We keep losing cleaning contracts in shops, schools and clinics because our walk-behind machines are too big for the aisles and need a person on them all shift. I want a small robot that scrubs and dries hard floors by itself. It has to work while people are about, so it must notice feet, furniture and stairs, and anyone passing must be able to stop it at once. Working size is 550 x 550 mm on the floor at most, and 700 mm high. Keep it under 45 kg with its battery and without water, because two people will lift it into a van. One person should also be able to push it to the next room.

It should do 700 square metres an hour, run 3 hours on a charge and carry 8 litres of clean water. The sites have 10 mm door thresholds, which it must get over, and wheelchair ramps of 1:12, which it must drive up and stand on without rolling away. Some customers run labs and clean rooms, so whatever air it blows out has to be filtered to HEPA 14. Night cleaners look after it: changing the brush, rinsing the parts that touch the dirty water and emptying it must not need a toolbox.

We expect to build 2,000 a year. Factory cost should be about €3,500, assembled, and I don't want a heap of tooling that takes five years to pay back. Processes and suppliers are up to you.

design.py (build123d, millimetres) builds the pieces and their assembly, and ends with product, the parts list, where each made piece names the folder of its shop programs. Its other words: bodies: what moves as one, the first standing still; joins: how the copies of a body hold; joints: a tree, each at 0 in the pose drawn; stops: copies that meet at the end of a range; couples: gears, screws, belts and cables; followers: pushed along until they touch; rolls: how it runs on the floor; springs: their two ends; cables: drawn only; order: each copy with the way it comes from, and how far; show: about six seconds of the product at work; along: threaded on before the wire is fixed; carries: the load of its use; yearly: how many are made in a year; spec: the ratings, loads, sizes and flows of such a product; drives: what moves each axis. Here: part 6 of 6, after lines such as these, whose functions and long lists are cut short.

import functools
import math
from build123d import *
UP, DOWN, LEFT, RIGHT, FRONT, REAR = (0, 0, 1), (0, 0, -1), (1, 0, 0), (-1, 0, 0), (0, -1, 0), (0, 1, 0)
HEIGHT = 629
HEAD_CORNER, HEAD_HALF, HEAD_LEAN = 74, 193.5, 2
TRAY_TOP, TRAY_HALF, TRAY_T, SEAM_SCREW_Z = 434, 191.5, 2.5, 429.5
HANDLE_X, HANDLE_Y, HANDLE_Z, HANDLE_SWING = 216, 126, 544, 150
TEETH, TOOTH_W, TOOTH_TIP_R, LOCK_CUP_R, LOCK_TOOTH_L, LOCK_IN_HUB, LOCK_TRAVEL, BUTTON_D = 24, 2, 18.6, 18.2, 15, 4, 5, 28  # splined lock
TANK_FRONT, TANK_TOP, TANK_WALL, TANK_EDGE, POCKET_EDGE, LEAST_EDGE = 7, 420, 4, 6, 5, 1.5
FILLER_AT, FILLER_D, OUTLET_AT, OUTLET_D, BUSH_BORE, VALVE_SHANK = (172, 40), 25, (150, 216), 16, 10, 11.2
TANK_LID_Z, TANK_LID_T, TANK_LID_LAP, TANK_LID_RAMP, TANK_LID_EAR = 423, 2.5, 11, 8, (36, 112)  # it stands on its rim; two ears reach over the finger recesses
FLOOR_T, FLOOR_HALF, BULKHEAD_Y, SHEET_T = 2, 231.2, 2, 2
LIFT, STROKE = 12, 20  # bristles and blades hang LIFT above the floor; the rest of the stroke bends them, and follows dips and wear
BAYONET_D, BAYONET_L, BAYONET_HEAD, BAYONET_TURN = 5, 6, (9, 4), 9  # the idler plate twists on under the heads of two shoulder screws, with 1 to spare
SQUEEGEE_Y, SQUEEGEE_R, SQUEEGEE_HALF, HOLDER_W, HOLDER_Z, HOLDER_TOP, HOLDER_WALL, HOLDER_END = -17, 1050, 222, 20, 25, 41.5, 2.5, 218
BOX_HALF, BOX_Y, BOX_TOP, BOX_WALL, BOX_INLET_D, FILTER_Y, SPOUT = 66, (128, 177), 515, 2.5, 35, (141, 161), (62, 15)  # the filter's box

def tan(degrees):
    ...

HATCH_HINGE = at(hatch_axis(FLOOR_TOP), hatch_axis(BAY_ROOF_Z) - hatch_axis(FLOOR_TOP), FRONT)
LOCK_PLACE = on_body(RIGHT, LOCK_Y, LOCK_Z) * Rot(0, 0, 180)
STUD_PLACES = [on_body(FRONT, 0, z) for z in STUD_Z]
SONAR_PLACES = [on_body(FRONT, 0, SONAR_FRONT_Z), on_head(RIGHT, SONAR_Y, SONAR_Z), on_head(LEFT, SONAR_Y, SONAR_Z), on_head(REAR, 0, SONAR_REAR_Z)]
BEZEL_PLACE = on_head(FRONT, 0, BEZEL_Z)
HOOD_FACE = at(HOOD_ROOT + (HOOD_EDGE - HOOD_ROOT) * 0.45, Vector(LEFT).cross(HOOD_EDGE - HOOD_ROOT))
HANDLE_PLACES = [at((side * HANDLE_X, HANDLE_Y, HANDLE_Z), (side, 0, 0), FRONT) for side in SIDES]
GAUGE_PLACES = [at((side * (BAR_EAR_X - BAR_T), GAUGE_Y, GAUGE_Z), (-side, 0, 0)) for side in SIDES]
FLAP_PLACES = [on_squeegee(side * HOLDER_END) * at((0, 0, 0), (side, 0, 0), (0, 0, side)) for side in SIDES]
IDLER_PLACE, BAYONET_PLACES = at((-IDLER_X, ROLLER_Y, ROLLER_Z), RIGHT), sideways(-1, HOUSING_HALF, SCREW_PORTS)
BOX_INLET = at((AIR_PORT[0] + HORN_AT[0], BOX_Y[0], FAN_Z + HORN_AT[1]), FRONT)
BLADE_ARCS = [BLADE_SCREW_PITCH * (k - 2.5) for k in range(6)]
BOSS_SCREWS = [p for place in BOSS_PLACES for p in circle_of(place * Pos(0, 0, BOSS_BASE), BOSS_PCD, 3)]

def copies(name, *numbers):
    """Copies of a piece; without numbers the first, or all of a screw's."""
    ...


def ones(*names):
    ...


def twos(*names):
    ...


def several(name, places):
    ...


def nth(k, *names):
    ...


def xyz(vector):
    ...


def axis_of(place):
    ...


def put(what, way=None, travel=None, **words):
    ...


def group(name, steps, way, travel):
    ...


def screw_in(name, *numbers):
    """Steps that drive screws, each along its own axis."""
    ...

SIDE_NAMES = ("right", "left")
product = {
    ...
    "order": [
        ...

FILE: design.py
        *group("brush and squeegee", [
            put("Squeegee bar-1"), put("Weld nut-1", FRONT, 10), put("Riser-1", UP, 30), put("Lift arm-1", UP, 70), put(twos("Bar rod"), UP, 20), *screw_in("Rod screw", 3, 4), put(twos("Bar spring"), UP, 160),
            *[step for k, place in enumerate(GAUGE_PLACES, 1) for step in (put(nth(k, "Gauge stud", "Gauge wheel"), axis_of(place), 15), put(f"Gauge nut-{k}", -axis_of(place), 15))],
            *group("deck", [
                put("Housing-1"), put(ones("Spray plug") + twos("Bayonet screw"), RIGHT, 15), put(twos("Guide rod"), UP, 20), *screw_in("Rod screw", 1, 2),
                put("Stirrup-1", UP, 20), *screw_in("Stirrup screw"), put(twos("Stirrup nut"), UP, 15), put("Deck spring-1", UP, 20), put("Lift washer-1", UP, 20), put("Barb-1", UP, 20),
                *group("roller drive", [
                    put("Carrier-1"), put("Seal-1", LEFT, 30), *[put(nth(k, "Spindle bearing outer", "Spindle bearing inner"), LEFT, 30) for k in (1, 2)],
                    *group("spindle", [put("Spindle-1"), put("Cross pin-1", UP, 30)], RIGHT, 70), put("Circlip-1", LEFT, 40),
                    put("Drive plate-1", LEFT, 40), *screw_in("Carrier screw"), put(ones("Brush motor", "Brush motor shaft"), RIGHT, 40), *screw_in("Motor screw"),
                    *[step for end in ("Roller", "Motor") for step in (put(f"{end} pulley-1", LEFT, 30), put(f"{end} set screw-1", UP, 15))], put("Belt-1", in_place="wound"),
                    put(ones("Tension sleeve", "Tension roller"), LEFT, 30), *screw_in("Tension screw"), put("Belt case-1", LEFT, 40), *screw_in("Cover screw", 3, 4, 5), put("Case plug-1", LEFT, 10)], LEFT, 120),
                *screw_in("Plate screw"), *screw_in("Plug screw")], DOWN, 200),
            *group("rail", [put("Squeegee rail-1"), put("Riser seal-1", UP, 40)], DOWN, 60), put("Rail pivot-1", REAR, 50)], DOWN, 200),
        put("Lift pin-1", DOWN, 120), put("Left cover-1", LEFT, 50), *screw_in("Cover screw", 1, 2),
        *group("skirt", [put("Skirt-1"), put(ones("Front bump strip", "Rear bump strip"), DOWN, 25)], UP, 420),
        put("Deck cover-1", UP, 290), *screw_in("Skirt screw"), *screw_in("Deck cover screw"), put("Lidar-1", UP, 50), *screw_in("Lidar screw"),
        *group("roller", [put("Roller-1"), put(ones("Idler bearing outer", "Idler bearing inner"), RIGHT, 20)], RIGHT, 440),
        {"group": "idler", "steps": [put("Idler plate-1"), put("Clinch stud-1", LEFT, 20), put("Idler axle-1", RIGHT, 30)]},
        put("@idler", RIGHT, 70, turn={"at": xyz(IDLER_PLACE.position), "axis": xyz(RIGHT), "angle": BAYONET_TURN}),
        {"group": "squeegee", "steps": [
            put("Squeegee holder-1"), put(several("Blade spacer", BLADE_ARCS), DOWN, 20), *[put(f"End flap-{k}", axis_of(place), 8) for k, place in enumerate(FLAP_PLACES, 1)], *screw_in("Flap screw"),
            put("Front blade-1", FRONT, 30), put("Rear blade-1", REAR, 30), put("Front strip-1", FRONT, 30), put("Rear strip-1", REAR, 30), *screw_in("Blade screw")]},
        put("@squeegee", RIGHT, 20, turn={"at": [0, SQUEEGEE_Y - SQUEEGEE_R, 0], "axis": xyz(UP), "angle": 26}),  # along its curve, through the right arch of the standing robot, as for rinsing
        put("Pull-1", RIGHT, 40), put("Pull-2", LEFT, 40), *screw_in("Pull screw"),
        put("Right cover-1", RIGHT, 50), *group("cap", [put("Cap-1"), put("Insert-1", LEFT, 15)], RIGHT, 45),
        *group("floor", [put("Floor-1"), put(ones("Floor grommet", "Small grommet", "Lidar grommet"), UP, 10)], UP, 250), *screw_in("Floor screw"),
        put(ones("Pump", "Battery slide"), UP, 40), *screw_in("Bay screw", 3, 4, 5, 6),
        *group("bay", [put("Battery bracket-1"), put("Battery grommet-1", RIGHT, 10), put("Battery socket-1", RIGHT, 30), *screw_in("Socket screw")], UP, 250), *screw_in("Bay screw", 1, 2), *screw_in("Bracket screw"),
        *group("bulkhead", [put("Bulkhead-1"), put(ones("Wheel driver", "Brush driver", "Coupling", "Empty sensor"), FRONT, 20), *screw_in("Driver screw"), put(twos("Step screw"), FRONT, 10)], UP, 250),
        *group("lower sensor", [put("Sensor bracket-1"), put("Lower 3D sensor-1", axis_of(HOOD_FACE), 20), *screw_in("Sensor screw", 1, 2)], FRONT, 100), *screw_in("Post screw"),
        put("Battery-1", RIGHT, 220),
        *group("hatch", [put("Hatch-1"), put(twos("Rod clip"), LEFT, 20), put(ones("Lock barrel", "Lock plug"), axis_of(LOCK_PLACE), 30),
                         *[put(copy, -axis_of(LOCK_PLACE), 30) for copy in ones("Lock nut", "Lock cam", "Cam screw")]], FRONT, 260), put("Hatch rod-1", axis_of(HATCH_HINGE), 200),
        *group("body", [put("Body shell-1"), put(twos("Stud"), axis_of(STUD_PLACES[0]), 20), put(twos("Stud nut"), -axis_of(STUD_PLACES[0]), 20), put("Sonar-1", -axis_of(SONAR_PLACES[0]), 20)], FRONT, 260),
        *group("tank", [
            put("Tank-1"), put(twos("Tank insert"), UP, 90), put(copies("Spring", 3, 4), UP, 80), put(ones("Latch", "Left latch"), UP, 60), put(twos("Latch pin"), UP, 90),
            put("Tank bush-1", FRONT, 15), put("Tank valve-1", FRONT, 45), put("Filler plug-1", UP, 15),
            *group("tank lid", [put("Tank lid-1"), put("Tank gasket-1", DOWN, 25), put("Strainer-1", DOWN, 25), *group("float", [put("Float cage-1"), put("Float-1", UP, 75)], DOWN, 25),
                                *group("level float", [put("Level cage-1"), put("Level float-1", UP, 105)], DOWN, 25), *screw_in("Cage screw")], UP, 130)], REAR, 250),
        *group("head frame", [
            put("Head frame-1"), put(copies("Standoff", 1, 2, 3, 4), DOWN, 20), put("Grommet-2", UP, 10), put("Upper 3D sensor-1", FRONT, 20), *screw_in("Sensor screw", 3, 4),
            *group("tray", [put("Tray-1"), *[step for k in (1, 2) for step in group(f"port {k}", [put(f"Port ring-{k}"), put(f"Port clamp-{k}", LEFT, 50)], DOWN, 30)],
                            *screw_in("Port screw"), put("Foam ring-1", UP, 15)], DOWN, 50), *screw_in("Tray screw")], UP, 40),
        put("Cross beam-1", UP, 150), *screw_in("Post top screw"), *screw_in("Beam screw"), *screw_in("Seam screw"),
        *group("pipe", [put("Gland-1"), put("O-ring-1", DOWN, 20), put("Suction pipe-1", UP, 20)], UP, 320), put("Pipe grommet-1", UP, 50),
        *group("hose", [put("Hose-1"), put(twos("Hose clip"), DOWN, 25)], UP, 150),
        *group("fan", [put("Filter box-1"), put("Horn grommet-1", FRONT, 10), put(ones("Fan", "Impeller"), FRONT, 20)], UP, 150),
        put("Full sensor-1", UP, 150), *screw_in("Fan screw"), put("Electronics box-1", UP, 170), *screw_in("Box screw"), put("Filter-1", UP, 150),
        put(ones("Power board", "Computer", "Tracker"), UP, 150), *screw_in("Board screw"), put("Electronics lid-1", path=[[0, 0, 4], [0, 2.5, 0], [0, 0, 70]]), *screw_in("Box lid screw"),
        put("Band-1", FRONT, 250), *group("panel", [put("Panel-1"), put("Bezel-1", axis_of(BEZEL_PLACE), 15)], FRONT, 250), *screw_in("Panel screw"),
        *group("rear shell", [put("Rear shell-1"), *[put(f"Sonar-{k}", -axis_of(place), 20) for k, place in enumerate(SONAR_PLACES[1:], 2)]], REAR, 240), *screw_in("Shell screw"),
        *[step for k, place in enumerate(HANDLE_PLACES, 1) for way in [axis_of(place)] for step in (
            put(f"Boss-{k}", way, 100), *screw_in("Boss screw", *range(3 * k - 2, 3 * k + 1)), put(copies("Boss nut", *range(3 * k - 2, 3 * k + 1)), -way, 12),
            *[put(copy, way, 100) for copy in nth(k, "Spring", "Lock ring", "Hub", "Handle bolt")], put(f"Boss nut-{len(BOSS_SCREWS) + k}", -way, 12), put(f"Lock button-{k}", way, 40))],
        *group("handle", [put("Handle tube-1"), put("Grip-1", along="Handle tube-1"), put(twos("Tube plug"), REAR, 60)], FRONT, 360), *screw_in("Tube screw"),
        *group("lid", [
            put("Lid-1"), put("Display gasket-1", DOWN, 30), put("Display-1", DOWN, 30), *screw_in("Display screw"),
            put(ones("Stop switch", "Stop button"), UP, 40), put("Power button-1", UP, 40), put(twos("Panel nut"), DOWN, 40),
            *group("ring", [put("Light ring-1"), put(ones("LED strip", "Lid magnet"), DOWN, 25)], DOWN, 40), *screw_in("Ring screw"),
            *[put(nth(k, "Hinge base", "Hinge leaf"), DOWN, 30) for k in (1, 2)], *screw_in("Leaf screw")], (0, tan(HEAD_LEAN), 1), 60),
        *screw_in("Hinge screw"),
    ],
    "show": [
        {"light": True, "seconds": 0.5}, {"move": {"lift": -LIFT, "roller": 360, "fan": 720}, "seconds": 1.2},
        {"move": {"roll": 600, "roller": 2880, "fan": 5760}, "seconds": 3, "steady": True}, {"move": {"lift": 0}, "seconds": 1},
        {"move": {f"{side} button": -LOCK_TRAVEL for side in SIDE_NAMES}, "seconds": 0.3}, {"move": {"handle": HANDLE_SWING}, "seconds": 1.5},
    ],
    "carries": [{"on": ["Tank-1"], "newtons": 100}],  # the water, and the dirt
    "spec": {"grams": 40000, "size": [None, None, HEIGHT], "volts": 25.2, "watts": 170, "run_hours": 3,
             "flows": [{"of": "air", "bar": 0.07, "in": [0, SQUEEGEE_Y, HOLDER_Z + 10], "out": [0, FILTER_Y[0] - 5, BOX_INLET.position.Z], "bore": 12},
                       {"of": "air", "bar": 0.005, "in": [0, FILTER_Y[1] + 6, BOX_INLET.position.Z], "out": [0, TRAY_HALF - 4, TANK_LID_Z + 6], "bore": 5},
                       {"of": "water", "bar": 0.02, "in": [*FILLER_AT, TANK_TOP - 20], "out": [OUTLET_AT[0], BULKHEAD_Y - 30, OUTLET_AT[1]], "bore": 2}]},
}
